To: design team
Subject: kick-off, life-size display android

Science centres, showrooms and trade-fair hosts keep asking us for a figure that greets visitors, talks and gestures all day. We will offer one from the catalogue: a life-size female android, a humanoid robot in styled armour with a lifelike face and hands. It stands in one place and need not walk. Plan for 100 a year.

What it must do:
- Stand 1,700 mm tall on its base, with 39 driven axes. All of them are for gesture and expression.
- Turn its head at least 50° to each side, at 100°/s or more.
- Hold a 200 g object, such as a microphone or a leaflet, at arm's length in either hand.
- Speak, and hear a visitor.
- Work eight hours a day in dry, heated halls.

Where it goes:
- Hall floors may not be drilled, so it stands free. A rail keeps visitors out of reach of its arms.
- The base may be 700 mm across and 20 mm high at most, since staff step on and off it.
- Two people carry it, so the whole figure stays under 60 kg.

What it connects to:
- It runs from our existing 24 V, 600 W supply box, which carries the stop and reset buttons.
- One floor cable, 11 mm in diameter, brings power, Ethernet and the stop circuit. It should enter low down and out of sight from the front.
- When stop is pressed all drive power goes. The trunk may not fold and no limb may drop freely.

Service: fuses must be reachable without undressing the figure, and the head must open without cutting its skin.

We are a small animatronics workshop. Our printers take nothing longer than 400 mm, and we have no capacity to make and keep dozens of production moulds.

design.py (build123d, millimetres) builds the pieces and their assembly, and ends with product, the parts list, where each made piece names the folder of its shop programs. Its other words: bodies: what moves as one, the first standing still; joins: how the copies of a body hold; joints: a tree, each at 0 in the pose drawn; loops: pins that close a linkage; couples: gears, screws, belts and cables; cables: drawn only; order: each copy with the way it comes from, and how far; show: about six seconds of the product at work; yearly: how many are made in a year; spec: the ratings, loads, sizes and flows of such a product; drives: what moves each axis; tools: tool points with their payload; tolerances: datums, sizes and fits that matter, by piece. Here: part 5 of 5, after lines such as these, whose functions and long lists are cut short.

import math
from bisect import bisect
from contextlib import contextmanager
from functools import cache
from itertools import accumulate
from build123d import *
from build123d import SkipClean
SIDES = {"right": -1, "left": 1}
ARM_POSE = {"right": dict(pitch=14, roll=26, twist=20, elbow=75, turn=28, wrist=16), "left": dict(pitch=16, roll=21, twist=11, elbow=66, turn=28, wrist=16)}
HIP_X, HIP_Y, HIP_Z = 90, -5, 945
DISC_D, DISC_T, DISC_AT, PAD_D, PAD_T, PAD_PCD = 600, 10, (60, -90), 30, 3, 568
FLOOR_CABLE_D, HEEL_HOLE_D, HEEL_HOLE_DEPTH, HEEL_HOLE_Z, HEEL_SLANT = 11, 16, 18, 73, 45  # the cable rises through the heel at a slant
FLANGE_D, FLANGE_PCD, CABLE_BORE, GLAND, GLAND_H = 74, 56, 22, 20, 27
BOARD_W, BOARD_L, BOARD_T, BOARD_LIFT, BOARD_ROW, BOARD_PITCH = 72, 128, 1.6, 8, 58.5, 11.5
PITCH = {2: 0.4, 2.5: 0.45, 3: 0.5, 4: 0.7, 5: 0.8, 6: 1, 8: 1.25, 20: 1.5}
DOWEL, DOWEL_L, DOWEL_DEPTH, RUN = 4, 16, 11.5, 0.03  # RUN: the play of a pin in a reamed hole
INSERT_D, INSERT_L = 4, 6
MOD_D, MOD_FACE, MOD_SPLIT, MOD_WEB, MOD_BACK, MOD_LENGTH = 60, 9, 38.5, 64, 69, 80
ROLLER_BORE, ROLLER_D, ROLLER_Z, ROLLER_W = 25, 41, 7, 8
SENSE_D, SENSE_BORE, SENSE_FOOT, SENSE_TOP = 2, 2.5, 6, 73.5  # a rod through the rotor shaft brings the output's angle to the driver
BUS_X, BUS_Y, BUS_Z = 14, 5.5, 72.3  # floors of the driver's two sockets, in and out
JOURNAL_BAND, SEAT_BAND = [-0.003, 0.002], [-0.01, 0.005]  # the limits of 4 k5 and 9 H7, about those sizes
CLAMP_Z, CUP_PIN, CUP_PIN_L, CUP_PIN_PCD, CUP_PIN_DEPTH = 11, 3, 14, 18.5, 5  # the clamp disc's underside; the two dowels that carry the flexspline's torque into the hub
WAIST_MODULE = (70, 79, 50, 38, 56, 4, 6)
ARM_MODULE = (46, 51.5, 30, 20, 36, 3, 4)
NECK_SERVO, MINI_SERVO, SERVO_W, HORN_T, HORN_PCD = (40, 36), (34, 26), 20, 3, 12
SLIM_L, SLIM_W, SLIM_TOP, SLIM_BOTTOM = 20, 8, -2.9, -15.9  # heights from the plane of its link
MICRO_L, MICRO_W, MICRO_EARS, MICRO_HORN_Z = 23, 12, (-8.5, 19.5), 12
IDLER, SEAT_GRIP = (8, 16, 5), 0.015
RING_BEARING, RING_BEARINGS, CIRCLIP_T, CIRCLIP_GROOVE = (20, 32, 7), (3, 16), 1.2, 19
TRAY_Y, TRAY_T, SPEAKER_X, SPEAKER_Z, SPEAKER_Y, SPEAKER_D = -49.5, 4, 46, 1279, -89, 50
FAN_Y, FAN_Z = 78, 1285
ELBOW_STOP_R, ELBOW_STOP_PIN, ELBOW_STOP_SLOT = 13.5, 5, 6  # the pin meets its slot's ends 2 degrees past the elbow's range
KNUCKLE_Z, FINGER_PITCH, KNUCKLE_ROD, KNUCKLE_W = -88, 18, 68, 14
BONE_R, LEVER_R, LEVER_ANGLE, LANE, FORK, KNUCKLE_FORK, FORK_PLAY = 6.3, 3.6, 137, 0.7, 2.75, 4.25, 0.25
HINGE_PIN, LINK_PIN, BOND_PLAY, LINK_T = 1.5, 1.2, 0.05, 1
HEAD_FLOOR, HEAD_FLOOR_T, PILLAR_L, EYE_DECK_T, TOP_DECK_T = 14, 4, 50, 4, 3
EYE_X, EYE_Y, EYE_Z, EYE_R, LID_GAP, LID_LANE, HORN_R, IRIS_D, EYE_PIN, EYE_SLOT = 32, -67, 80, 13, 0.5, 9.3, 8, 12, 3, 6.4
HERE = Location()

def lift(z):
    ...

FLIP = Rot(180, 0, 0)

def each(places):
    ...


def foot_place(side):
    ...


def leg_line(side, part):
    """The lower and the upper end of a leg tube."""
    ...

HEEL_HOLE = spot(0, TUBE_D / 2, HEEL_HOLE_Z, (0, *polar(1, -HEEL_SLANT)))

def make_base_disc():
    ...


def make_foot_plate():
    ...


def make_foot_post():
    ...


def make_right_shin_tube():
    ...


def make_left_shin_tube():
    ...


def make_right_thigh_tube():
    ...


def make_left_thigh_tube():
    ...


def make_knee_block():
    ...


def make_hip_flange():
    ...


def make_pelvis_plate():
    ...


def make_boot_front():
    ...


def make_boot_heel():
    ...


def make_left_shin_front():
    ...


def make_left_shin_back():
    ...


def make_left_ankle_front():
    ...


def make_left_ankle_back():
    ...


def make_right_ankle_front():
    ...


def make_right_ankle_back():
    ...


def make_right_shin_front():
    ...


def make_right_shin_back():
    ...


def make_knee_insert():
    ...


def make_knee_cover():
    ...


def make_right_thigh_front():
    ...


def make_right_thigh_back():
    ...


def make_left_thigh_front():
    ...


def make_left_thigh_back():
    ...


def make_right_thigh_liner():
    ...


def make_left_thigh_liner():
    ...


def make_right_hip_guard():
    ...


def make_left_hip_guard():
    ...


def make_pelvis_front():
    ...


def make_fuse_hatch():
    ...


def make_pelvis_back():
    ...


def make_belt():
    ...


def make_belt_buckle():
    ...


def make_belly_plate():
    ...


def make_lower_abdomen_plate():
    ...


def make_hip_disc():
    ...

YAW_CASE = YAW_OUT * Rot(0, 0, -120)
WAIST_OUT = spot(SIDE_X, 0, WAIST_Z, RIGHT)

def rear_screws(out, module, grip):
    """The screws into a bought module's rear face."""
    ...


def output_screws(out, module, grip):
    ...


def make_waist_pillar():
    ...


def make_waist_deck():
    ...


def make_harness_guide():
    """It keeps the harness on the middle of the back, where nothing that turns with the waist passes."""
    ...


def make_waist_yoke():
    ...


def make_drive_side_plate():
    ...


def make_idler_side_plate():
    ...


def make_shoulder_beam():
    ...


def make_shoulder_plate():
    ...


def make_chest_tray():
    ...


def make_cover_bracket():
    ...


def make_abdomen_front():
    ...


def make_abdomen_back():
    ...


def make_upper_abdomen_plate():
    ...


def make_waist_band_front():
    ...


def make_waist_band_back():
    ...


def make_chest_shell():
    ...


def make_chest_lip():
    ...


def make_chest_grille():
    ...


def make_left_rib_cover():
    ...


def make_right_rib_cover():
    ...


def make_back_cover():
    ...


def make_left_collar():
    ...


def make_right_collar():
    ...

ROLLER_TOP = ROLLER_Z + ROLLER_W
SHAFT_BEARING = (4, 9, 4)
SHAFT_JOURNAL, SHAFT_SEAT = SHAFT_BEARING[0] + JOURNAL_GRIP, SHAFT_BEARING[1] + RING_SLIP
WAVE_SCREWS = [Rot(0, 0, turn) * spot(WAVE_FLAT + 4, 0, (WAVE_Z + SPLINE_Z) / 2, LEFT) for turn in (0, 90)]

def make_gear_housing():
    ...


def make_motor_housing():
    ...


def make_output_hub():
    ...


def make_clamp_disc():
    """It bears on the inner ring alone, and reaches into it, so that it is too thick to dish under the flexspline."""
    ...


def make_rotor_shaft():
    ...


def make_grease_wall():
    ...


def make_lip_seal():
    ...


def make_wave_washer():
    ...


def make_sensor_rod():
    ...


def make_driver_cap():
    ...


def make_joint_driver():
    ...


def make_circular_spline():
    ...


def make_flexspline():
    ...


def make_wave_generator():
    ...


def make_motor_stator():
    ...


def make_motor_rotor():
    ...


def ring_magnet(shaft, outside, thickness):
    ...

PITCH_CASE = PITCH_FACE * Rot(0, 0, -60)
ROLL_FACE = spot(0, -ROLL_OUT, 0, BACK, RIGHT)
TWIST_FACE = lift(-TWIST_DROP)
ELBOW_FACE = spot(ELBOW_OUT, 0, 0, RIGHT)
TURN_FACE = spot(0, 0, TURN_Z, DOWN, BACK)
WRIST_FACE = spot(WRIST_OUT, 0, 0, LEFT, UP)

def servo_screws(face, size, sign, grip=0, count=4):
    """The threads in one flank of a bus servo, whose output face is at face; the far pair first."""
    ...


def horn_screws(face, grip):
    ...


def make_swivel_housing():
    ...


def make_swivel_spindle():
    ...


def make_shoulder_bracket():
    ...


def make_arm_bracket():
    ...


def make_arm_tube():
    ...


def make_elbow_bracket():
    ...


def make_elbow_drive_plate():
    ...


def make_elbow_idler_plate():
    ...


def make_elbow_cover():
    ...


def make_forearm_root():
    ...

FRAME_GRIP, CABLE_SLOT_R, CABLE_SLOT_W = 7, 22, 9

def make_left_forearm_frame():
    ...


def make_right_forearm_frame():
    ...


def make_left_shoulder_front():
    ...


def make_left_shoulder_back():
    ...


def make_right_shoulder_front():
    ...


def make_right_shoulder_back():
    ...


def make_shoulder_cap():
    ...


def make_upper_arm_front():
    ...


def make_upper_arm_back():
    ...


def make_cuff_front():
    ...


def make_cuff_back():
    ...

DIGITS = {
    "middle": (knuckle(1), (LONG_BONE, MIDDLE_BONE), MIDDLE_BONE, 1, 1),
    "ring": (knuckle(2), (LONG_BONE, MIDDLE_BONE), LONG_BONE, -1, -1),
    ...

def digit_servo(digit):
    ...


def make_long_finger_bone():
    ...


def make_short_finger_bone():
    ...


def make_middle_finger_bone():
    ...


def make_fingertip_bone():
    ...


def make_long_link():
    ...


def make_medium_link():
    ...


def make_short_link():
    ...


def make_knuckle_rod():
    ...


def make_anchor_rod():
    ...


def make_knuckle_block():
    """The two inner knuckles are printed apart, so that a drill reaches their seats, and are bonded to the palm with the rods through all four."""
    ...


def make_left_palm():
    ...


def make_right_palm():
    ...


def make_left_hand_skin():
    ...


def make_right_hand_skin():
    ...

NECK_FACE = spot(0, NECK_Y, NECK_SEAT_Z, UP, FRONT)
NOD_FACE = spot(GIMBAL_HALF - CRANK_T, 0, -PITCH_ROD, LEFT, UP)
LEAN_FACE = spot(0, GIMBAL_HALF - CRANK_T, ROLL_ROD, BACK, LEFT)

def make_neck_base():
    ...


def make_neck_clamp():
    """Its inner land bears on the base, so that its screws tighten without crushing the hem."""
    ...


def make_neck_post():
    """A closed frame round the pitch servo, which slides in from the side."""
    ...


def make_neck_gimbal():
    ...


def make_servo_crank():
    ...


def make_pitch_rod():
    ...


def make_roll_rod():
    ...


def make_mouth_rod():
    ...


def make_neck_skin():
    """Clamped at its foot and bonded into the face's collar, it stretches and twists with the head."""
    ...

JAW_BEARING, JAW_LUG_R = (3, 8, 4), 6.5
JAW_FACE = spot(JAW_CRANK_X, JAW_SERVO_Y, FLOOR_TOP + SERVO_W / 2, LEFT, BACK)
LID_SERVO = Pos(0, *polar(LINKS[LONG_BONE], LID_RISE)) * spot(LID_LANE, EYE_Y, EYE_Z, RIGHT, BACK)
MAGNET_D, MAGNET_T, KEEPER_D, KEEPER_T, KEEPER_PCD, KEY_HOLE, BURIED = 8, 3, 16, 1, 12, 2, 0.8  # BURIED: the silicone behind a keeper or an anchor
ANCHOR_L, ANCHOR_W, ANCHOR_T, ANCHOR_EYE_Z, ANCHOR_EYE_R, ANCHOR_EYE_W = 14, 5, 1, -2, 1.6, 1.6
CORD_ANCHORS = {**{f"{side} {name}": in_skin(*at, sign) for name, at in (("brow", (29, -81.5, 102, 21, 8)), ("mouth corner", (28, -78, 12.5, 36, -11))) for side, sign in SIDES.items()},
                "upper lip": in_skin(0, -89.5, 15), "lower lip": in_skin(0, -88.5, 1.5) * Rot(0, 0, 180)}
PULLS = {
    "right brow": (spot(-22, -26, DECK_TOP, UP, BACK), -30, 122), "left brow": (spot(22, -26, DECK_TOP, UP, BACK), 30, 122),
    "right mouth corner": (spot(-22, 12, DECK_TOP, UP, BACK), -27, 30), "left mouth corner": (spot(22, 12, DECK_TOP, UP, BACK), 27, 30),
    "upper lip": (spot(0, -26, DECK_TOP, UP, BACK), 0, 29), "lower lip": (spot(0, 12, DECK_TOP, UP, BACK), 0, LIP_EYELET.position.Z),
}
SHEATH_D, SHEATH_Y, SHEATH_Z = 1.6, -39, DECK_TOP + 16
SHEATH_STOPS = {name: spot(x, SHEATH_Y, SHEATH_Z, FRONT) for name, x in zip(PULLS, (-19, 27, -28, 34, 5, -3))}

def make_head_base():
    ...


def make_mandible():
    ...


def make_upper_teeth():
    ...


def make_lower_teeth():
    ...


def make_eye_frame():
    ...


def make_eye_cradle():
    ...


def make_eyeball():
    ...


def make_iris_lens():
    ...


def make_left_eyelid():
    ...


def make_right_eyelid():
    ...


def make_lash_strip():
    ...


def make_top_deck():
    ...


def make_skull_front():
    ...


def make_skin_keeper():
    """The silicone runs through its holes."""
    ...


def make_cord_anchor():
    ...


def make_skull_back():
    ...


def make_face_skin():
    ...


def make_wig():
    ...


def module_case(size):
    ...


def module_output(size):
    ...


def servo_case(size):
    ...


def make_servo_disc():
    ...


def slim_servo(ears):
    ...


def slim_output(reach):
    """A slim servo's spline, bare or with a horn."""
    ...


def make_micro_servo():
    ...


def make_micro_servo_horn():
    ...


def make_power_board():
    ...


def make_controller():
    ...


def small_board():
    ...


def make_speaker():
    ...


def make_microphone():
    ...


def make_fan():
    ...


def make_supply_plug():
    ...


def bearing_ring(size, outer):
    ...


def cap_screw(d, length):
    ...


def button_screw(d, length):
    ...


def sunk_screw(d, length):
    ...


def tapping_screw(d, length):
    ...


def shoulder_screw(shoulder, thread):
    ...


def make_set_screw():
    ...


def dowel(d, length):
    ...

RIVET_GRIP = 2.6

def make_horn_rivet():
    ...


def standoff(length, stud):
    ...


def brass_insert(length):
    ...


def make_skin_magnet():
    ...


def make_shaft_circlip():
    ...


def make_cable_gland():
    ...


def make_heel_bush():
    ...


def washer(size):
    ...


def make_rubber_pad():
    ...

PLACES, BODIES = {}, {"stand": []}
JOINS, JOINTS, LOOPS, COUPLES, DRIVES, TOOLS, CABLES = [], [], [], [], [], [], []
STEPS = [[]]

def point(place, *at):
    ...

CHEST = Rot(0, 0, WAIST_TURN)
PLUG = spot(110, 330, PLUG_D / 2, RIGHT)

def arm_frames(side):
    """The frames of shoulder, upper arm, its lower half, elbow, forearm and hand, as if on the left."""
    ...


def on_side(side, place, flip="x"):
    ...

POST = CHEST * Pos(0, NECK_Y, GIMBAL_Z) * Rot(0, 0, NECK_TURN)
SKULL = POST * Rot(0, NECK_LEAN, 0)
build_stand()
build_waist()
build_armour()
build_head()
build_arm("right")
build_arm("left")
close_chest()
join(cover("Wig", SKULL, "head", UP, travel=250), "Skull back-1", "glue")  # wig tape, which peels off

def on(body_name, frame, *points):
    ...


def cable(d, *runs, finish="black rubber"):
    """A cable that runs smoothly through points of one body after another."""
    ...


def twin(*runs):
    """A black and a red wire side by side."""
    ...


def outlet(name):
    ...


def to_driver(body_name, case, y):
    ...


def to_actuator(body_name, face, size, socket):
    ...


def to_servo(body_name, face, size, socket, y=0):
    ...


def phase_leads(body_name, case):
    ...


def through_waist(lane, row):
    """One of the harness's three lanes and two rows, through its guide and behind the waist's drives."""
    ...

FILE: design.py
def wire_body():
    stand, waist, chest = (lambda *points: on("stand", HERE, *points)), (lambda *points: on("waist", CHEST, *points)), (lambda *points: on("chest", CHEST, *points))
    gland = lambda x, y, *heights: stand(*((HIP_X + x, HIP_Y + y, z) for z in heights))
    leg = [a + (b - a) * share for a, b in (leg_line("left", "shin"), leg_line("left", "thigh")) for share in (0.1, 0.5, 0.95)]
    cable(FLOOR_CABLE_D, on("stand", PLUG, (0, 0, 0), (0, 0, -25)), stand((210, 320, 6), (250, 272, 6), (224, 215, 17), (203, 168, 19.5), (226, 126, 20)),
          on("stand", foot_place("left") * HEEL_HOLE, (0, -3.5, 48), (0, -3, 30), (0, 0, 10), (0, 0.5, -4), (0, -0.5, -13)), on("stand", foot_place("left"), (0.5, -3.5, 108)), stand(*leg), gland(0, 0, 947, 964, 984))
    # The two supply cores, the six stop and reset cores and the screened Ethernet pairs leave the floor cable's jacket above the gland, each to its own plug
    for x, pole in ((-1.8, 3.6), (1.8, -3.6)):
        cable(3.4, gland(x, 2, 984, 990), stand((86 + x, 8, 1012), (66 + x, 34 + x, 1027), (42, 53 + x, 1016)), [(name, p + Vector(pole, 0)) for name, p in outlet("supply")[:0:-1]])
    cable(3.5, gland(2, -1.7, 984, 990), stand((79, -19, 1008), (45, -52, 1008), (2, -58, 1007)), outlet("stop")[::-1])
    cable(4, gland(-1.9, -1.7, 984, 990), stand((74, 0, 1007), (25, 23, 999), (2, 42, 1022)), through_waist(0, -1), chest((-1, 13, 1243), (0, -18, 1253), (0, -30.5, 1253)))
    cable(4, outlet("logic"), stand((14, -42, 1000), (14, 20, 1003), (8, 45, 1026)), through_waist(1, -1), chest((22, 19, 1240), (18, -18, 1253), (18, -30.5, 1253)))
    cable(4, outlet("waist"), stand((-29, 44, 1010)), to_driver("stand", YAW_CASE, -BUS_Y))
    phase_leads("stand", YAW_CASE)
    cable(4, to_driver("stand", YAW_CASE, BUS_Y)[::-1], stand((-13, 43, 1027)), through_waist(-1, -1)[:3], waist((-18, 50, 1126), (-20, 46, 1139)), to_actuator("waist", CHEST * WAIST_OUT, WAIST_MODULE, 1))
    cable(2.5, to_actuator("waist", CHEST * WAIST_OUT, WAIST_MODULE, 0)[::-1], waist((-22, 44, 1164)), chest((-18, 42, 1195), (-13, 12, 1240), (-10, -18, 1253), (-10, -30.5, 1253)))  # the waist's CAN
    for side, s in SIDES.items():
        case, half = on_side(side, arm_frames(side)[0] * PITCH_CASE, "y"), lambda *points: chest(*((s * x, y, z) for x, y, z in points))
        cable(4, outlet(f"{side} arm"), through_waist(s, 1), half((10, 42, 1214), (27, 30, 1237), (29, 6, 1261), (22, 22, 1287), (30, 53, 1310), (35, 55, 1335), (36, 41, 1349)),
              to_driver("chest", case, s * (BUS_Y - 1.5)))  # its bow in the chest pays out as the waist turns and bends
        cable(2.5, half((28, -30.5, 1288), (28, -10, 1290), (36, 41, 1310), (40, 52, 1336), (42, 36, 1351)), to_driver("chest", case, s * (BUS_Y + 2)))  # the arm's CAN, in the same plug
        phase_leads("chest", case)
    cable(2.5, chest((-18, -30.5, 1254), (-14, -22, 1245), (-8, -32.5, 1236)))  # amplifier
    twin(chest((0, -95.5, SPEAKER_Z), (0, -60, SPEAKER_Z), (0, -48, SPEAKER_Z), (0, -42.5, 1273), (4, -42.5, 1252), (6, -36, 1243), (6, -27, 1243), (8, -23, 1249), (9, -30.5, 1253)))  # microphone
    twin(chest((14, -30.5, 1299), (14, -10, 1296), (14, 50, 1280), (18.7, 68, FAN_Z - 10)))  # fan
    for s in SIDES.values():
        twin(chest((s * 41, -71, 1269), (s * 39, -54, 1264), (s * 39, -42, 1264), (s * 37, -26, 1248), (s * 22, -21, 1238), (s * 13, -32.5, 1237)))  # speaker


def wire_arm(side):
    root, shoulder, upper, lower, elbow, forearm, hand = arm_frames(side)
    bent, s = hand * Rot(ARM_POSE[side]["wrist"], 0, 0), SIDES[side]
    first, second = (0, 1)[::s]
    run = lambda link_name, frame, *points: [(f"{side} {link_name}" if link_name else "chest", on_side(side, frame * Pos(*p)).position) for p in points]
    pitch, roll, twist, bend, turn, wrist = (on_side(side, face, "y") for face in (
        root * PITCH_CASE, shoulder * ROLL_FACE, upper * TWIST_FACE * Rot(0, 0, 180), elbow * ELBOW_FACE, forearm * TURN_FACE, hand * WRIST_FACE))
    phase_leads(f"{side} shoulder", roll)
    # Supply and CAN go on from drive to drive, so that each lead crosses one joint, the last one two; the loop in the chest pays out as the arm is raised
    cable(4, to_driver("chest", pitch, -s * BUS_Y)[::-1], run("", HERE, (41, 48, 1355), (46, 61, 1321), (65, 57, 1299), (86, 50, 1318), (80, 53, 1353), (96, 48, 1372)),
          run("shoulder", shoulder, (-32, 38, 4)), to_driver(f"{side} shoulder", roll, s * BUS_Y))
    cable(4, to_driver(f"{side} shoulder", roll, -s * BUS_Y)[::-1], run("shoulder", shoulder, (-35, 34, -19), (-24, 35, -37), (-8, 38, -38)),
          run("upper arm", upper, (6, 34, -55), (-4, 31, -74), (-25, 21, -73), (-32, 2, -62)), to_actuator(f"{side} upper arm", twist, ARM_MODULE, second))
    cable(4, to_actuator(f"{side} upper arm", twist, ARM_MODULE, first)[::-1], run("upper arm", upper, (-32, 14, -56), (-29, 28, -57), (-9, 35, -74)), run("lower arm", lower, (0, 26, -20), (-2, 30, -57), (13, 27, -113)),
          run("lower arm", elbow, (11, 35, 19), (3, 38, 11), (-7, 31, 6)), to_actuator(f"{side} lower arm", bend, ARM_MODULE, first))
    cable(4, to_actuator(f"{side} lower arm", bend, ARM_MODULE, second)[::-1], run("lower arm", elbow, (-10, 25, -6)),
          run("cuff", forearm, (0, 63, 26), (6, 75, -16), (-1, 36, -53), (-4, 29, -72), (-19, 17, -89), (-24, 6, -100), (-CABLE_SLOT_R, 2, -108), (1 - CABLE_SLOT_R, 2, -117)),
          run("forearm", hand, (-11, -5, 104), (-9, -3, 99), (-9, 4, 94)))
    cable(2.2, run("forearm", hand, (9, 4, 104), (7, -7, 104), (-3, -12, 108)), run("cuff", forearm, (1 - CABLE_SLOT_R, -2, -117), (-CABLE_SLOT_R, -2, -108), (-23, -2, -98), (-16, 17, -79), (5, 29, -70), (9, 31, -48), (5, 26, -39)),
          to_servo(f"{side} cuff", turn, MINI_SERVO, second))
    cable(2.2, run("forearm", hand, (-9, 4, 90), (-5, -4, 84), (-5, -2, 60), (-12, -4, 33)), to_servo(f"{side} forearm", wrist, MINI_SERVO, second))
    for lane, digit in enumerate(("little", "ring", "middle", "index", "thumb"), -2):
        end, pin, x = (digit_servo(digit) * Pos(10, -DIGITS[digit][3] * DIGITS[digit][4] * SLIM_W / 2, -9)).position, math.copysign(9, lane), 1.8 * lane
        cable(1.5, run("forearm", hand, (pin, 4, 88 + 2 * lane), (pin, -5, 83 + 2 * lane), (1.4 * x, -9, 66), (1.4 * x + 2, 4, 52), (x, -9, 38), (x, -12, 26), (x, -12, 8), (x, -11.2, -7)),
              run("hand", bent, (x, -10.5, -20), end + Vector(0, -2.5, 7), end))  # its bow in the forearm pays out as the wrist bends back


def wire_head():
    chest, neck, head = (lambda *points: on("chest", CHEST, *points)), (lambda *points: on("neck", POST, *points)), (lambda *points: on("head", SKULL, *points))
    yaw, nod = ("chest", CHEST * NECK_FACE, NECK_SERVO), ("neck", POST * NOD_FACE, NECK_SERVO)
    cable(3.5, outlet("head"), through_waist(0, 1), chest((0, 39, 1260), (3, 49, 1322), (5, 52, 1349), (19, 31, 1362), (20, 2, 1362), (25, -29, 1361), (12, -39, 1354), (0, -31, 1350)), to_servo(*yaw, 0, 1.5))
    cable(2.5, chest((-3, -30.5, 1299), (-3, 10, 1303), (-4, 48, 1322), (-4, 51, 1347), (-20, 30, 1363), (-22, -25, 1364), (-15, -33, 1354), (-7, -29, 1349)), to_servo(*yaw, 0, -2))  # the head's servo bus, in the same plug
    cable(3, to_servo(*yaw, 1), chest((5, -29, 1351), (-1, -35, 1364), (-14, -31, 1384), (-21, -22, 1399), (-22, -20, 1413), (-23, -19, 1420)), neck((-25, -13, -71), (-31, 2, -72), (-37, 13, -56), (-25, 4, -41)), to_servo(*nod, 0))
    cable(3, to_servo(*nod, 1), neck((-20, -3, -35), (-26, 9, -29), (-23, 24, -41), (-5, 32, -51), (8, 31, -44), (14, 32, -25)), head((4, 34, 8), (4, 34, 22), (4, 50, 60), (4, 61, 87), (4, 46, 101), (4, 31, 83)))  # the head's servo board
    cable(2.2, head((3, 13, 83), (1, 3, 89), (2, -5, 81), (4, -2, 65), (13, -26, 51), (25, -33, 39), (29, -23, 33)), to_servo("head", SKULL * LEAN_FACE, NECK_SERVO, 0))
    cable(2.2, head((-1, 13, 83), (-1, 3, 92), (-1, -6, 85), (-1, -3, 67), (-14, -11, 49), (-21, -19, 39), (-17, -23, 33)), to_servo("head", SKULL * JAW_FACE, MINI_SERVO, 1))
    cable(1.5, head((-5, 13, 83), (-5, 5, 93), (-6, -8, 93), (-6, -15, EYE_Z + SLIM_W / 2)))  # eye pitch servo
    for s in SIDES.values():
        cable(1.5, head((s * 10, 13, 83), (s * 11, 6, 97), (s * 11, -8, 110), (s * 13, -17, 111), (s * 14, -22, LID_SERVO.position.Z + SLIM_W / 2)))  # lid servo
        twin(head((s * 14, 13, 83), (s * 21, 8, 92), (s * 37, -16, 88), (s * 38, -40, 93)), on("eye cradle", SKULL, (s * 34, -50, 92), (s * EYE_X, -53, 85.1)))  # eye servo
    for name, (place, *_) in PULLS.items():
        x, y, z = (place * Pos(8, 0, -18)).position
        pin = x / 2 + (-3 if y < 0 else 0)
        cable(1.5, head((pin, 31, 83), (pin, 27, 92), *([(1.4 * x, 0, 98), (1.3 * x, -8, 101), (1.2 * x, -10, z)] if y < 0 else [(x, y + 1, z - 6), (x, y, z)])))
        stop, (way, end, eyelet, free) = SKULL * SHEATH_STOPS[name], CORDS[name]
        sheath = on("head", stop, (0, 0, 2), (0, 0, 4), (0, 0, 7)) + head(*way) + on(end, SKULL, *eyelet)
        cable(SHEATH_D, sheath, finish="white plastic")
        cable(0.5, on(f"{name} horn", SKULL * place, (0, 0.5 - HORN_R, MICRO_HORN_Z + 1)), on("head", stop, (0, 0, 0)), sheath, on(end, SKULL, *free),
              on(end, SKULL * CORD_ANCHORS[name], (0, ANCHOR_EYE_R - 0.5, ANCHOR_EYE_Z)), finish="white plastic")


# Each skin pull's PTFE sheath: its way from the bar, the body and the eyelet that it is bonded in, and its cord on to the anchor in the skin.
# A cord pulls along the skin, over a free length of more than its 7 mm stroke: it is tied off at half stroke, and the skin draws it back.
CORDS = {
    "right brow": ([(-22, -58, 138)], "head", [(-30, -70, 123), (-30, -76, 122)], [(-30, -78.6, 120), (-29.5, -79.7, 114)]),
    "left brow": ([(27, -58, 139)], "head", [(30, -70, 123), (30, -76, 122)], [(30, -78.6, 120), (29.5, -79.7, 114)]),
    "right mouth corner": ([(-38, -54, 130), (-49, -49, 85), (-42, -54, 45)], "head", [(-27, -68, 31), (-27, -75, 30), (-27, -79, 29.5)], [(-27, -80.6, 27), (-26.5, -79.3, 22)]),
    "left mouth corner": ([(41, -52, 130), (49, -49, 85), (42, -54, 45)], "head", [(27, -68, 31), (27, -75, 30), (27, -79, 29.5)], [(27, -80.6, 27), (26.5, -79.3, 22)]),
    "upper lip": ([(6, -63, 134), (6, -76, 100), (2, -74, 42)], "head", [(0, -80, 30.5), (0, -85, 29)], [(0, -87.5, 26.5), (0, -87.8, 22)]),
    "lower lip": ([(-3, -63, 135), (-5, -76, 101), (-13, -70, 45), (-19, -58, 14)], "jaw", [(-14, -57, -5), (0, -68, -8), (0, -76, -8), (0, -82, -8)], [(0, -85.8, -5)]),
}

wire_body()
wire_arm("right")
wire_arm("left")
wire_head()


# ---------------------------------------------------------------- pieces

GUNMETAL, SILVER, PALE, BLACK, FLESH = "#4c4a48 paint", "#928c80 paint", "#c9c5bc paint", "#151517 paint", "#dba688 plastic"
MADE = {
    ("mild steel S235", "#707174 paint"): "Base disc",
    ("mild steel S235", "black paint"): "Foot plate, Foot post, Right shin tube, Left shin tube, Right thigh tube, Left thigh tube, Knee block, Hip flange",
    ("mild steel S235", "blackened steel"): "Pelvis plate, Waist pillar, Drive side plate, Idler side plate",
    ("aluminium 6061-T6", "black anodised aluminium"): "Waist deck, Waist yoke, Shoulder beam, Shoulder plate, Shoulder bracket, "
    "Arm bracket, Arm tube, Elbow bracket, Elbow drive plate, Elbow idler plate, Gear housing, Motor housing, Neck gimbal, Top deck",
    ("aluminium 6061-T6", "aluminium"): "Hip disc, Grease wall, Swivel housing",
    ("aluminium 7075-T6", "aluminium"): "Output hub, Swivel spindle",
    ("stainless steel 303", "stainless steel"): "Rotor shaft",
    ("stainless steel 304", "stainless steel"): "Long link, Medium link, Short link, Servo crank, Pitch rod, Roll rod, Mouth rod, Sensor rod",
    ("stainless steel 430", "stainless steel"): "Skin keeper",
    ("steel C45", "blackened steel"): "Clamp disc",
    ("spring steel", "bright steel"): "Knuckle rod, Anchor rod",
    ("PA12", GUNMETAL): "Boot front, Boot heel, Right ankle front, Right ankle back, Left ankle front, Left ankle back, "
    "Right shin front, Right shin back, Left shin front, Left shin back, Right thigh front, Right thigh back, Left thigh front, Left thigh back",
    ("PA12", "#6a665f paint"): "Right hip guard, Left hip guard, Belt, Cuff front, Cuff back",
    ("PA12", SILVER): "Chest shell, Chest lip, Back cover, Right shoulder front, Right shoulder back, Left shoulder front, Left shoulder back, Upper arm front, Upper arm back, "
    "Upper abdomen plate, Lower abdomen plate, Right rib cover, Left rib cover",
    ("PA12", PALE): "Shoulder cap, Right collar, Left collar, Waist band front, Waist band back, Knee insert",
    ("PA12", "#9aa3c4 paint"): "Belt buckle",
    ("PA12", BLACK): "Knee cover, Right thigh liner, Left thigh liner, Pelvis front, Pelvis back, Fuse hatch, Belly plate, Abdomen front, Abdomen back, Chest grille, Elbow cover",
    ("PA12", "black plastic"): "Chest tray, Harness guide, Cover bracket, Driver cap, Forearm root, Neck base, Neck clamp, Neck post, Head base, Eye frame, Eye cradle, Mandible",
    ("PA12", "white plastic"): "Skull front, Skull back, Cord anchor",
    ("PA12", "#e2c4ac plastic"): "Right forearm frame, Left forearm frame, Right palm, Left palm, Knuckle block, Long finger bone, Short finger bone, Middle finger bone, Fingertip bone",
    ("resin", "white plastic"): "Eyeball, Upper teeth, Lower teeth",
    ("resin", FLESH): "Right eyelid, Left eyelid",
    ("silicone", FLESH): "Face skin, Neck skin, Right hand skin, Left hand skin",  # Shore 00-30: a harder grade would stall the fingers
    ("FR4", "green"): "Power board",
}


def threads(size, depth, places, male=False):
    return [{"male": male, "d": size, "pitch": PITCH[size], "from": point(p), "to": point(p, 0, 0, -depth)} for p in each(places)]


def bought(name, material, finish, grams, *tapped_holes):
    return {"bought": name, "material": material, "finish": finish, "grams": grams, **({"threads": sum(tapped_holes, [])} if tapped_holes else {})}


def actuator(piece, name, size, grams, finish):
    return {piece: bought(name, "aluminium", finish, grams[0], threads(size[5], 9, rear_screws(HERE, size, 0))),
            f"{piece} output": bought(name, "steel", "steel", grams[1], threads(size[5], 9, output_screws(HERE, size, 0)))}


def bus_servo(piece, name, size, grams):
    holes = threads(2, 5, servo_screws(HERE, size, 1) + servo_screws(HERE, size, -1)), threads(3, 5, lift(-HORN_T - size[1]) * FLIP)
    return {piece: bought(name, "aluminium", "black paint", grams, *holes), f"{piece} disc": bought(name, "aluminium", "aluminium", 3, threads(2, 4.6, horn_screws(HERE, 0)))}


def small_servo(piece, output, name, grams, *tapped_holes):
    return {piece: bought(name, "aluminium", "#8a1c1c paint", grams), f"{piece} {output}": bought(name, "steel", "steel", 0.5, *tapped_holes)}


def rings(piece, name, *grams):
    return {f"{piece} {ring} ring": bought(name, "bearing steel", "steel", grams[k]) if grams else {"bought": name} for k, ring in enumerate(("outer", "inner"))}


STRAIN_WAVE = "strain wave reducer, high-torque cup component set 14, 100 to 1, 10 N m, flexspline with two dowel holes 3 H7"
MOTOR = "frameless torque motor 50 x 8, bore 26, 24 V, 0.25 N m"
SLIM = "slim servo 20 x 8 x 13, 6 V, metal gears, potentiometer, 0.18 N m"
SCREWS = {"Cap screw": "ISO4762", "Button screw": "ISO7380", "Countersunk screw": "ISO10642", "Tapping screw": "TAPPING", "Set screw": "ISO4026", "Dowel pin": "ISO2338", "Washer": "ISO7089"}
PIECES = {
    **{name: {"folder": name.lower().replace(" ", "_"), "material": material, "finish": finish} for (material, finish), names in MADE.items() for name in names.split(", ")},
    **{name: {"bought": name.replace(kind, standard)} for name in PLACES for kind, standard in SCREWS.items() if name.startswith(kind)},
    "Circular spline": bought(STRAIN_WAVE, "cast iron", "grey steel", 45),
    "Flexspline": bought(STRAIN_WAVE, "alloy steel", "bright steel", 18),
    "Wave generator": bought(STRAIN_WAVE, "bearing steel", "bright steel", 27, threads(3, 4, WAVE_SCREWS)),
    "Motor stator": bought(MOTOR, "silicon steel and copper", "copper", 84),
    "Motor rotor": bought(MOTOR, "steel ring with neodymium magnets", "nickel", 32),
    "Motor encoder ring": bought("multipole encoder ring magnet 12 x 4 x 1.5", "neodymium", "nickel", 1.1),
    "Output encoder magnet": bought("ring magnet 6 x 2 x 2, magnetised across", "neodymium", "nickel", 0.4),
    "Lip seal": bought("grease sealing ring G 10 x 14 x 3, single lip, NBR", "rubber", "black rubber", 0.5),
    "Wave washer": {**bought("wave spring washer for bearing 684, 8.7 x 7.1 x 0.2, 25 N, free height 1.5", "spring steel", "bright steel", 0.03), "flexible": True},
    "Joint driver": bought("CAN servo driver board 43 round, 24 V 10 A, with motor encoder, absolute output encoder and two bus sockets", "FR4", "green", 14),
    **rings("Crossed roller bearing", "crossed roller bearing 25 x 41 x 8, sealed, 3.6 kN", 32, 18),
    **rings("Rotor bearing", "BEARING 684"), **rings("Idler bearing", "BEARING 688"), **rings("Ring bearing", "BEARING 6804"),
    **rings("Jaw bearing", "ball bearing 693ZZ, 3 x 8 x 4", 0.6, 0.2),
    **actuator("Waist actuator", "joint actuator 70, 24 V brushless, strain wave 17, 100 to 1, 24 N m, two encoders, power-off brake 0.5 N m, CAN", WAIST_MODULE, (760, 120), "black paint"),
    **actuator("Arm actuator", "joint actuator 46 x 51.5, 24 V brushless, planetary 36 to 1, 6 N m, 90 rpm, absolute encoder, CAN", ARM_MODULE, (225, 35), "aluminium"),
    **bus_servo("Neck servo", "bus servo 40 x 20 x 36, 24 V, metal gears 250 to 1, magnetic encoder, 4 N m", NECK_SERVO, 70),
    **bus_servo("Mini servo", "bus servo 34 x 20 x 26, 6 V, metal gears 250 to 1, magnetic encoder, 2 N m", MINI_SERVO, 40),
    **small_servo("Finger servo", "horn", SLIM + ", short horn", 5.5),
    **small_servo("Eye lever servo", "horn", SLIM + ", mounting ears, long horn", 5.5),
    **small_servo("Eye servo", "spline", SLIM + ", mounting ears, bare spline", 5.5, threads(2, 5, HERE)),
    **small_servo("Skin servo", "horn", "micro servo 23 x 12, 6 V, metal gears, potentiometer, 0.18 N m", 13),
    "Controller": bought("single-board controller 66 x 56, 24 V 8 W, with Ethernet, three CAN lines, a servo bus, an analogue input, a watchdog relay and an echo-cancelling audio codec", "FR4", "green", 70),
    "Amplifier": bought("class D audio amplifier module with line input, 24 V, 2 x 5 W", "FR4", "#1c3f8a plastic", 12),
    "Servo board": bought("12-channel servo board for CAN or servo bus, with 24 V bus outlet, 24 V to 6 V 10 A converter and a resettable fuse on each channel", "FR4", "green", 14),
    "Speaker": bought("speaker 50 round, 8 ohm 5 W, aluminium cone", "steel", "#e4e4e0 paint", 55),
    "Microphone": bought("electret microphone capsule 9.7 x 4.5", "aluminium", "brass", 1),
    "Fan": bought("fan 40 x 40 x 10, 24 V 1 W", "PBT", "black plastic", 14),
    "Supply plug": bought("keyed hybrid plug M23 for cable of 9 to 13: 2 supply poles of 30 A, 6 poles for stop and reset, screened 4-pole Ethernet insert", "zinc", "black paint", 110),
    "Wig": bought("bob wig with fringe, synthetic fibre on a fabric cap", "fabric", "#17130f plastic", 160),
    "Lash strip": bought("false eyelash strip", "nylon", "black plastic", 0.1),
    "Iris lens": bought("acrylic iris lens 12, dark brown", "acrylic", "#24150c plastic", 0.3),
    "Crank pin": bought("hardened shoulder screw 4 x 2.5, M3 x 3, thread lock patch", "alloy steel", "blackened steel", 0.9, threads(3, 3, HERE, True)),
    "Short shoulder screw": bought("hardened shoulder screw 4 x 2.5, M3 x 4, thread lock patch", "alloy steel", "blackened steel", 1, threads(3, 4, HERE, True)),
    "Long shoulder screw": bought("hardened shoulder screw 4 x 5, M3 x 4, thread lock patch", "alloy steel", "blackened steel", 1.3, threads(3, 4, HERE, True)),
    "Board standoff": bought("hexagon standoff M3 x 8, male and female", "brass", "brass", 1.6, threads(3, 7, lift(BOARD_LIFT)), threads(3, 6, HERE, True)),
    "Lower head pillar": bought("hexagon standoff M3 x 50, female", "aluminium", "aluminium", 3.3, threads(3, 7, [lift(PILLAR_L), FLIP])),
    "Upper head pillar": bought("hexagon standoff M3 x 50, male and female", "aluminium", "aluminium", 3.6, threads(3, 7, lift(PILLAR_L)), threads(3, 10, HERE, True)),
    "Horn rivet": {"bought": f"RIVET {LINK_PIN}x{RIVET_GRIP}"},
    "Cable gland": bought("cable gland M20 x 1.5, cable 7 to 13 mm, nylon, IP68", "nylon", "black plastic", 13, threads(GLAND, 9, HERE, True)),
    "Heel bush": bought("flanged rubber cable sleeve 13 x 24 for a 16 hole", "rubber", "black rubber", 3),
    "Shaft circlip": bought("shaft circlip DIN 471 20 x 1.2, groove 19 x 1.3", "spring steel", "blackened spring steel", 1.3),
    "Long brass insert": {"bought": f"INSERT M3x{INSERT_L}"},
    "Brass insert": {"bought": "INSERT M3x4"},
    "Skin magnet": {"bought": f"MAGNET {MAGNET_D}x{MAGNET_T}"},
    "Rubber pad": {"bought": f"FOOT {PAD_D}x{PAD_T}"},
}


def copies(name, piece):
    return [place * piece for place in PLACES[name]]


if __name__ == "__main__":
    assembly = Compound(children=[
        *copies("Base disc", make_base_disc()),  # Base disc
        *copies("Rubber pad", make_rubber_pad()),  # Rubber pad
        *copies("Foot plate", make_foot_plate()),  # Foot plate
        *copies("Foot post", make_foot_post()),  # Foot post
        *copies("Right shin tube", make_right_shin_tube()),  # Right shin tube
        *copies("Knee block", make_knee_block()),  # Knee block
        *copies("Right thigh tube", make_right_thigh_tube()),  # Right thigh tube
        *copies("Hip flange", make_hip_flange()),  # Hip flange
        *copies("Left shin tube", make_left_shin_tube()),  # Left shin tube
        *copies("Left thigh tube", make_left_thigh_tube()),  # Left thigh tube
        *copies("Countersunk screw M8x20", sunk_screw(8, 20)),  # Countersunk screw M8x20
        *copies("Pelvis plate", make_pelvis_plate()),  # Pelvis plate
        *copies("Cap screw M8x20", cap_screw(8, 20)),  # Cap screw M8x20
        *copies("Cable gland", make_cable_gland()),  # Cable gland
        *copies("Heel bush", make_heel_bush()),  # Heel bush
        *copies("Board standoff", standoff(BOARD_LIFT, 6)),  # Board standoff
        *copies("Power board", make_power_board()),  # Power board
        *copies("Button screw M3x8", button_screw(3, 8)),  # Button screw M3x8
        *copies("Waist pillar", make_waist_pillar()),  # Waist pillar
        *copies("Button screw M5x20", button_screw(5, 20)),  # Button screw M5x20
        *copies("Supply plug", make_supply_plug()),  # Supply plug
        *copies("Gear housing", make_gear_housing()),  # Gear housing
        *copies("Crossed roller bearing outer ring", bearing_ring((ROLLER_BORE, ROLLER_D, ROLLER_W), True)),  # Crossed roller bearing outer ring
        *copies("Crossed roller bearing inner ring", bearing_ring((ROLLER_BORE, ROLLER_D, ROLLER_W), False)),  # Crossed roller bearing inner ring
        *copies("Output hub", make_output_hub()),  # Output hub
        *copies("Wave washer", make_wave_washer()),  # Wave washer
        *copies("Rotor bearing outer ring", bearing_ring(SHAFT_BEARING, True)),  # Rotor bearing outer ring
        *copies("Rotor bearing inner ring", bearing_ring(SHAFT_BEARING, False)),  # Rotor bearing inner ring
        *copies("Dowel pin 3x14", dowel(CUP_PIN, CUP_PIN_L)),  # Dowel pin 3x14
        *copies("Clamp disc", make_clamp_disc()),  # Clamp disc
        *copies("Flexspline", make_flexspline()),  # Flexspline
        *copies("Cap screw M3x10", cap_screw(3, 10)),  # Cap screw M3x10
        *copies("Circular spline", make_circular_spline()),  # Circular spline
        *copies("Cap screw M3x12", cap_screw(3, 12)),  # Cap screw M3x12
        *copies("Rotor shaft", make_rotor_shaft()),  # Rotor shaft
        *copies("Motor rotor", make_motor_rotor()),  # Motor rotor
        *copies("Wave generator", make_wave_generator()),  # Wave generator
        *copies("Set screw M3x4", make_set_screw()),  # Set screw M3x4
        *copies("Motor housing", make_motor_housing()),  # Motor housing
        *copies("Motor stator", make_motor_stator()),  # Motor stator
        *copies("Cap screw M2.5x35", cap_screw(2.5, 35)),  # Cap screw M2.5x35
        *copies("Sensor rod", make_sensor_rod()),  # Sensor rod
        *copies("Grease wall", make_grease_wall()),  # Grease wall
        *copies("Lip seal", make_lip_seal()),  # Lip seal
        *copies("Cap screw M3x14", cap_screw(3, 14)),  # Cap screw M3x14
        *copies("Motor encoder ring", ring_magnet(SHAFT_BEARING[0], 12, 1.5)),  # Motor encoder ring
        *copies("Output encoder magnet", ring_magnet(SENSE_D, 6, 2)),  # Output encoder magnet
        *copies("Harness guide", make_harness_guide()),  # Harness guide
        *copies("Joint driver", make_joint_driver()),  # Joint driver
        *copies("Driver cap", make_driver_cap()),  # Driver cap
        *copies("Cap screw M2x12", cap_screw(2, 12)),  # Cap screw M2x12
        *copies("Waist deck", make_waist_deck()),  # Waist deck
        *copies("Button screw M5x16", button_screw(5, 16)),  # Button screw M5x16
        *copies("Waist yoke", make_waist_yoke()),  # Waist yoke
        *copies("Cap screw M4x16", cap_screw(4, 16)),  # Cap screw M4x16
        *copies("Dowel pin 8x18", dowel(8, 18)),  # Dowel pin 8x18
        *copies("Dowel pin 8x14", dowel(8, 14)),  # Dowel pin 8x14
        *copies("Waist actuator", module_case(WAIST_MODULE)),  # Waist actuator
        *copies("Waist actuator output", module_output(WAIST_MODULE)),  # Waist actuator output
        *copies("Countersunk screw M4x16", sunk_screw(4, 16)),  # Countersunk screw M4x16
        *copies("Drive side plate", make_drive_side_plate()),  # Drive side plate
        *copies("Cap screw M4x12", cap_screw(4, 12)),  # Cap screw M4x12
        *copies("Idler side plate", make_idler_side_plate()),  # Idler side plate
        *copies("Idler bearing outer ring", bearing_ring(IDLER, True)),  # Idler bearing outer ring
        *copies("Idler bearing inner ring", bearing_ring(IDLER, False)),  # Idler bearing inner ring
        *copies("Shoulder beam", make_shoulder_beam()),  # Shoulder beam
        *copies("Chest tray", make_chest_tray()),  # Chest tray
        *copies("Cover bracket", make_cover_bracket()),  # Cover bracket
        *copies("Tapping screw 2.9x13", tapping_screw(2.9, 13)),  # Tapping screw 2.9x13
        *copies("Speaker", make_speaker()),  # Speaker
        *copies("Microphone", make_microphone()),  # Microphone
        *copies("Pelvis front", make_pelvis_front()),  # Pelvis front
        *copies("Pelvis back", make_pelvis_back()),  # Pelvis back
        *copies("Fuse hatch", make_fuse_hatch()),  # Fuse hatch
        *copies("Tapping screw 2.9x9.5", tapping_screw(2.9, 9.5)),  # Tapping screw 2.9x9.5
        *copies("Belt", make_belt()),  # Belt
        *copies("Belt buckle", make_belt_buckle()),  # Belt buckle
        *copies("Belly plate", make_belly_plate()),  # Belly plate
        *copies("Lower abdomen plate", make_lower_abdomen_plate()),  # Lower abdomen plate
        *copies("Hip disc", make_hip_disc()),  # Hip disc
        *copies("Right thigh liner", make_right_thigh_liner()),  # Right thigh liner
        *copies("Left thigh liner", make_left_thigh_liner()),  # Left thigh liner
        *copies("Boot front", make_boot_front()),  # Boot front
        *copies("Boot heel", make_boot_heel()),  # Boot heel
        *copies("Knee cover", make_knee_cover()),  # Knee cover
        *copies("Right shin front", make_right_shin_front()),  # Right shin front
        *copies("Right ankle front", make_right_ankle_front()),  # Right ankle front
        *copies("Right shin back", make_right_shin_back()),  # Right shin back
        *copies("Right ankle back", make_right_ankle_back()),  # Right ankle back
        *copies("Knee insert", make_knee_insert()),  # Knee insert
        *copies("Right thigh front", make_right_thigh_front()),  # Right thigh front
        *copies("Right thigh back", make_right_thigh_back()),  # Right thigh back
        *copies("Right hip guard", make_right_hip_guard()),  # Right hip guard
        *copies("Left shin front", make_left_shin_front()),  # Left shin front
        *copies("Left ankle front", make_left_ankle_front()),  # Left ankle front
        *copies("Left shin back", make_left_shin_back()),  # Left shin back
        *copies("Left ankle back", make_left_ankle_back()),  # Left ankle back
        *copies("Left thigh front", make_left_thigh_front()),  # Left thigh front
        *copies("Left thigh back", make_left_thigh_back()),  # Left thigh back
        *copies("Left hip guard", make_left_hip_guard()),  # Left hip guard
        *copies("Abdomen front", make_abdomen_front()),  # Abdomen front
        *copies("Waist band front", make_waist_band_front()),  # Waist band front
        *copies("Abdomen back", make_abdomen_back()),  # Abdomen back
        *copies("Waist band back", make_waist_band_back()),  # Waist band back
        *copies("Upper abdomen plate", make_upper_abdomen_plate()),  # Upper abdomen plate
        *copies("Right rib cover", make_right_rib_cover()),  # Right rib cover
        *copies("Left rib cover", make_left_rib_cover()),  # Left rib cover
        *copies("Neck base", make_neck_base()),  # Neck base
        *copies("Neck servo", servo_case(NECK_SERVO)),  # Neck servo
        *copies("Neck servo disc", make_servo_disc()),  # Neck servo disc
        *copies("Cap screw M2x8", cap_screw(2, 8)),  # Cap screw M2x8
        *copies("Ring bearing outer ring", bearing_ring(RING_BEARING, True)),  # Ring bearing outer ring
        *copies("Ring bearing inner ring", bearing_ring(RING_BEARING, False)),  # Ring bearing inner ring
        *copies("Long brass insert", brass_insert(INSERT_L)),  # Long brass insert
        *copies("Swivel housing", make_swivel_housing()),  # Swivel housing
        *copies("Swivel spindle", make_swivel_spindle()),  # Swivel spindle
        *copies("Shaft circlip", make_shaft_circlip()),  # Shaft circlip
        *copies("Washer M4", washer(4)),  # Washer M4
        *copies("Washer M3", washer(3)),  # Washer M3
        *copies("Cap screw M3x8", cap_screw(3, 8)),  # Cap screw M3x8
        *copies("Neck clamp", make_neck_clamp()),  # Neck clamp
        *copies("Neck post", make_neck_post()),  # Neck post
        *copies("Cap screw M2x6", cap_screw(2, 6)),  # Cap screw M2x6
        *copies("Neck gimbal", make_neck_gimbal()),  # Neck gimbal
        *copies("Dowel pin 5x40", dowel(5, 40)),  # Dowel pin 5x40
        *copies("Servo crank", make_servo_crank()),  # Servo crank
        *copies("Pitch rod", make_pitch_rod()),  # Pitch rod
        *copies("Crank pin", shoulder_screw(2.5, 3)),  # Crank pin
        *copies("Short shoulder screw", shoulder_screw(2.5, 4)),  # Short shoulder screw
        *copies("Neck skin", make_neck_skin()),  # Neck skin
        *copies("Head base", make_head_base()),  # Head base
        *copies("Mini servo", servo_case(MINI_SERVO)),  # Mini servo
        *copies("Mini servo disc", make_servo_disc()),  # Mini servo disc
        *copies("Upper teeth", make_upper_teeth()),  # Upper teeth
        *copies("Jaw bearing outer ring", bearing_ring(JAW_BEARING, True)),  # Jaw bearing outer ring

        *copies("Jaw bearing inner ring", bearing_ring(JAW_BEARING, False)),  # Jaw bearing inner ring
        *copies("Long shoulder screw", shoulder_screw(5, 4)),  # Long shoulder screw
        *copies("Roll rod", make_roll_rod()),  # Roll rod
        *copies("Mandible", make_mandible()),  # Mandible
        *copies("Lower teeth", make_lower_teeth()),  # Lower teeth
        *copies("Brass insert", brass_insert(4)),  # Brass insert
        *copies("Skin magnet", make_skin_magnet()),  # Skin magnet
        *copies("Mouth rod", make_mouth_rod()),  # Mouth rod
        *copies("Lower head pillar", standoff(PILLAR_L, 0)),  # Lower head pillar
        *copies("Eye frame", make_eye_frame()),  # Eye frame
        *copies("Eye cradle", make_eye_cradle()),  # Eye cradle
        *copies("Long link", make_long_link()),  # Long link
        *copies("Dowel pin 1.2x5", dowel(1.2, 5)),  # Dowel pin 1.2x5
        *copies("Eye lever servo", slim_servo(ears=True)),  # Eye lever servo
        *copies("Eye lever servo horn", slim_output(HORN_R)),  # Eye lever servo horn
        *copies("Horn rivet", make_horn_rivet()),  # Horn rivet
        *copies("Right eyelid", make_right_eyelid()),  # Right eyelid
        *copies("Lash strip", make_lash_strip()),  # Lash strip
        *copies("Left eyelid", make_left_eyelid()),  # Left eyelid
        *copies("Dowel pin 3x30", dowel(3, 30)),  # Dowel pin 3x30
        *copies("Eye servo", slim_servo(ears=True)),  # Eye servo
        *copies("Eye servo spline", slim_output(0)),  # Eye servo spline
        *copies("Eyeball", make_eyeball()),  # Eyeball
        *copies("Iris lens", make_iris_lens()),  # Iris lens
        *copies("Servo board", small_board()),  # Servo board
        *copies("Tapping screw 2.2x6.5", tapping_screw(2.2, 6.5)),  # Tapping screw 2.2x6.5
        *copies("Upper head pillar", standoff(PILLAR_L, 10)),  # Upper head pillar
        *copies("Top deck", make_top_deck()),  # Top deck
        *copies("Skin servo", make_micro_servo()),  # Skin servo
        *copies("Skin servo horn", make_micro_servo_horn()),  # Skin servo horn
        *copies("Skull front", make_skull_front()),  # Skull front
        *copies("Skull back", make_skull_back()),  # Skull back
        *copies("Face skin", make_face_skin()),  # Face skin
        *copies("Skin keeper", make_skin_keeper()),  # Skin keeper
        *copies("Cord anchor", make_cord_anchor()),  # Cord anchor
        *copies("Shoulder plate", make_shoulder_plate()),  # Shoulder plate
        *copies("Shoulder bracket", make_shoulder_bracket()),  # Shoulder bracket
        *copies("Arm bracket", make_arm_bracket()),  # Arm bracket
        *copies("Arm actuator", module_case(ARM_MODULE)),  # Arm actuator
        *copies("Arm actuator output", module_output(ARM_MODULE)),  # Arm actuator output
        *copies("Countersunk screw M4x12", sunk_screw(4, 12)),  # Countersunk screw M4x12
        *copies("Arm tube", make_arm_tube()),  # Arm tube
        *copies("Elbow bracket", make_elbow_bracket()),  # Elbow bracket
        *copies("Dowel pin 8x12", dowel(8, 12)),  # Dowel pin 8x12
        *copies("Countersunk screw M3x12", sunk_screw(3, 12)),  # Countersunk screw M3x12
        *copies("Elbow drive plate", make_elbow_drive_plate()),  # Elbow drive plate
        *copies("Elbow idler plate", make_elbow_idler_plate()),  # Elbow idler plate
        *copies("Forearm root", make_forearm_root()),  # Forearm root
        *copies("Dowel pin 4x16", dowel(DOWEL, DOWEL_L)),  # Dowel pin 4x16
        *copies("Dowel pin 5x12", dowel(ELBOW_STOP_PIN, 12)),  # Dowel pin 5x12
        *copies("Countersunk screw M3x10", sunk_screw(3, 10)),  # Countersunk screw M3x10
        *copies("Elbow cover", make_elbow_cover()),  # Elbow cover
        *copies("Right forearm frame", make_right_forearm_frame()),  # Right forearm frame
        *copies("Right palm", make_right_palm()),  # Right palm
        *copies("Knuckle block", make_knuckle_block()),  # Knuckle block
        *copies("Fingertip bone", make_fingertip_bone()),  # Fingertip bone
        *copies("Short link", make_short_link()),  # Short link
        *copies("Middle finger bone", make_middle_finger_bone()),  # Middle finger bone
        *copies("Dowel pin 1.5x10", dowel(1.5, 10)),  # Dowel pin 1.5x10
        *copies("Long finger bone", make_long_finger_bone()),  # Long finger bone
        *copies("Dowel pin 1.2x8", dowel(1.2, 8)),  # Dowel pin 1.2x8
        *copies("Finger servo", slim_servo(ears=False)),  # Finger servo
        *copies("Finger servo horn", slim_output(LEVER_R)),  # Finger servo horn
        *copies("Medium link", make_medium_link()),  # Medium link
        *copies("Short finger bone", make_short_finger_bone()),  # Short finger bone
        *copies("Knuckle rod", make_knuckle_rod()),  # Knuckle rod
        *copies("Anchor rod", make_anchor_rod()),  # Anchor rod
        *copies("Dowel pin 1.5x14", dowel(HINGE_PIN, KNUCKLE_W)),  # Dowel pin 1.5x14
        *copies("Dowel pin 1.2x12", dowel(LINK_PIN, 12)),  # Dowel pin 1.2x12
        *copies("Right hand skin", make_right_hand_skin()),  # Right hand skin
        *copies("Cuff front", make_cuff_front()),  # Cuff front
        *copies("Cuff back", make_cuff_back()),  # Cuff back
        *copies("Upper arm back", make_upper_arm_back()),  # Upper arm back
        *copies("Upper arm front", make_upper_arm_front()),  # Upper arm front
        *copies("Right shoulder back", make_right_shoulder_back()),  # Right shoulder back
        *copies("Right shoulder front", make_right_shoulder_front()),  # Right shoulder front
        *copies("Left forearm frame", make_left_forearm_frame()),  # Left forearm frame
        *copies("Left palm", make_left_palm()),  # Left palm
        *copies("Left hand skin", make_left_hand_skin()),  # Left hand skin
        *copies("Left shoulder back", make_left_shoulder_back()),  # Left shoulder back
        *copies("Left shoulder front", make_left_shoulder_front()),  # Left shoulder front
        *copies("Chest grille", make_chest_grille()),  # Chest grille
        *copies("Chest lip", make_chest_lip()),  # Chest lip
        *copies("Chest shell", make_chest_shell()),  # Chest shell
        *copies("Controller", make_controller()),  # Controller
        *copies("Amplifier", small_board()),  # Amplifier
        *copies("Back cover", make_back_cover()),  # Back cover
        *copies("Fan", make_fan()),  # Fan
        *copies("Tapping screw 2.9x16", tapping_screw(2.9, 16)),  # Tapping screw 2.9x16
        *copies("Right collar", make_right_collar()),  # Right collar
        *copies("Shoulder cap", make_shoulder_cap()),  # Shoulder cap
        *copies("Left collar", make_left_collar()),  # Left collar
        *copies("Wig", make_wig()),  # Wig
    ])

GREETING = {"waist yaw": -20, "waist pitch": 6, "neck yaw": -25, "neck pitch": 6, "neck roll": -6, "right shoulder pitch": 45, "right shoulder roll": 12, "right arm twist": 15,
            "right elbow": 15, "right forearm twist": -50, "right wrist": 9, "left shoulder pitch": -12, "left shoulder roll": -6, "left arm twist": -25, "left elbow": -40, "left forearm twist": 20}
POINTING = {"waist yaw": 18, "waist pitch": -2, "neck yaw": 35, "neck pitch": -5, "neck roll": 2, "right shoulder pitch": 10, "right shoulder roll": -5, "right arm twist": -35,
            "right elbow": -30, "right forearm twist": 30, "right wrist": 0, "left shoulder pitch": 40, "left shoulder roll": 12, "left arm twist": 25, "left elbow": -25, "left forearm twist": 45, "left wrist": -6}
GREETING |= {"jaw": 8, "right eye yaw": -15, "left eye yaw": -15, "right brow": 20, "left brow": 20, "right thumb curl": 15}
POINTING |= {"jaw": 0, "right eye yaw": 15, "left eye yaw": 15, "eye pitch": 6, "right eyelid": 15, "left eyelid": 15}

product = {
    "name": "Display android, humanoid robot on a base disc",
    "yearly": 100,
    "pieces": PIECES,
    "bodies": BODIES,
    "joins": JOINS,
    "joints": JOINTS,
    "loops": LOOPS,
    "couples": COUPLES,
    "drives": DRIVES,
    "tools": TOOLS,
    "tolerances": {"Rotor shaft": {"features": [{"at": [SHAFT_JOURNAL / 2, 0, z + SHAFT_BEARING[2] / 2], "size": JOURNAL_BAND} for z in (ROLLER_TOP, MOD_WEB)]},
                   **{piece: {"features": [{"at": [SHAFT_SEAT / 2, 0, z + SHAFT_BEARING[2] / 2], "size": SEAT_BAND}]} for piece, z in (("Output hub", ROLLER_TOP), ("Motor housing", MOD_WEB))},
                   "together": [[plate, "Forearm root"] for plate in ("Elbow drive plate", "Elbow idler plate")]},
    # Rails. 24 V 25 A comes from the 600 W supply outside, by the floor cable through its gland to the power board.
    #   That is a hybrid cable of 11 in a PUR jacket: 2 x 2.5 mm2, two screened pairs for 100BASE-TX Ethernet, and 6 x 0.25 mm2 for stop and reset.
    #   Motor rail, 24 V, behind the 15 A main fuse and two relays in series: waist 10 A, each arm 10 A, head 5 A, each on its own fuse, XT30 socket and lead (2 x 1 mm2, the head's 2 x 0.5 mm2).
    #   No motor current passes through the controller. Logic rail, 24 V 3 A, on its own fuse ahead of the relays: controller, amplifier, fan and relay coils.
    #   6 V 10 A: from the servo boards of the head and of each hand, which are on the motor rail.
    # Stop: the latching button on the supply has two contacts, which break the coils' feed and their return; the controller's watchdog breaks the feed too, by the logic lead. Only the reset button starts again.
    #   The waist's brake then falls in, and the motor rail lies on the brake resistor, so that the arms sink against their own motors.
    # Waist: power board, yaw driver, pitch actuator; CAN from the controller to the pitch actuator, and on to the yaw driver.
    # Each arm: power board and the controller's CAN to the pitch driver, then roll driver, twist, elbow and the forearm's servo board.
    #   A module's motor hangs on its 10 A driver by the phase leads; the motor's and the output's encoder are on that driver.
    # Head: power board and the controller's servo bus to the neck yaw servo, then neck pitch, the head's servo board, and from its 24 V bus outlet neck roll.
    # Jaw, eyes, lids and skin pulls: three-wire leads from the head's servo board. Forearm twist, wrist and digits: from the forearm's.
    "cables": CABLES,
    "order": STEPS[0],
    "show": [{"move": GREETING, "seconds": 2}, {"move": POINTING, "seconds": 2.5}, {"move": dict.fromkeys(GREETING | POINTING, 0), "seconds": 2}],
    "spec": {"size": [None, None, 1700], "grams": 54000, "volts": 24, "watts": 600},
}
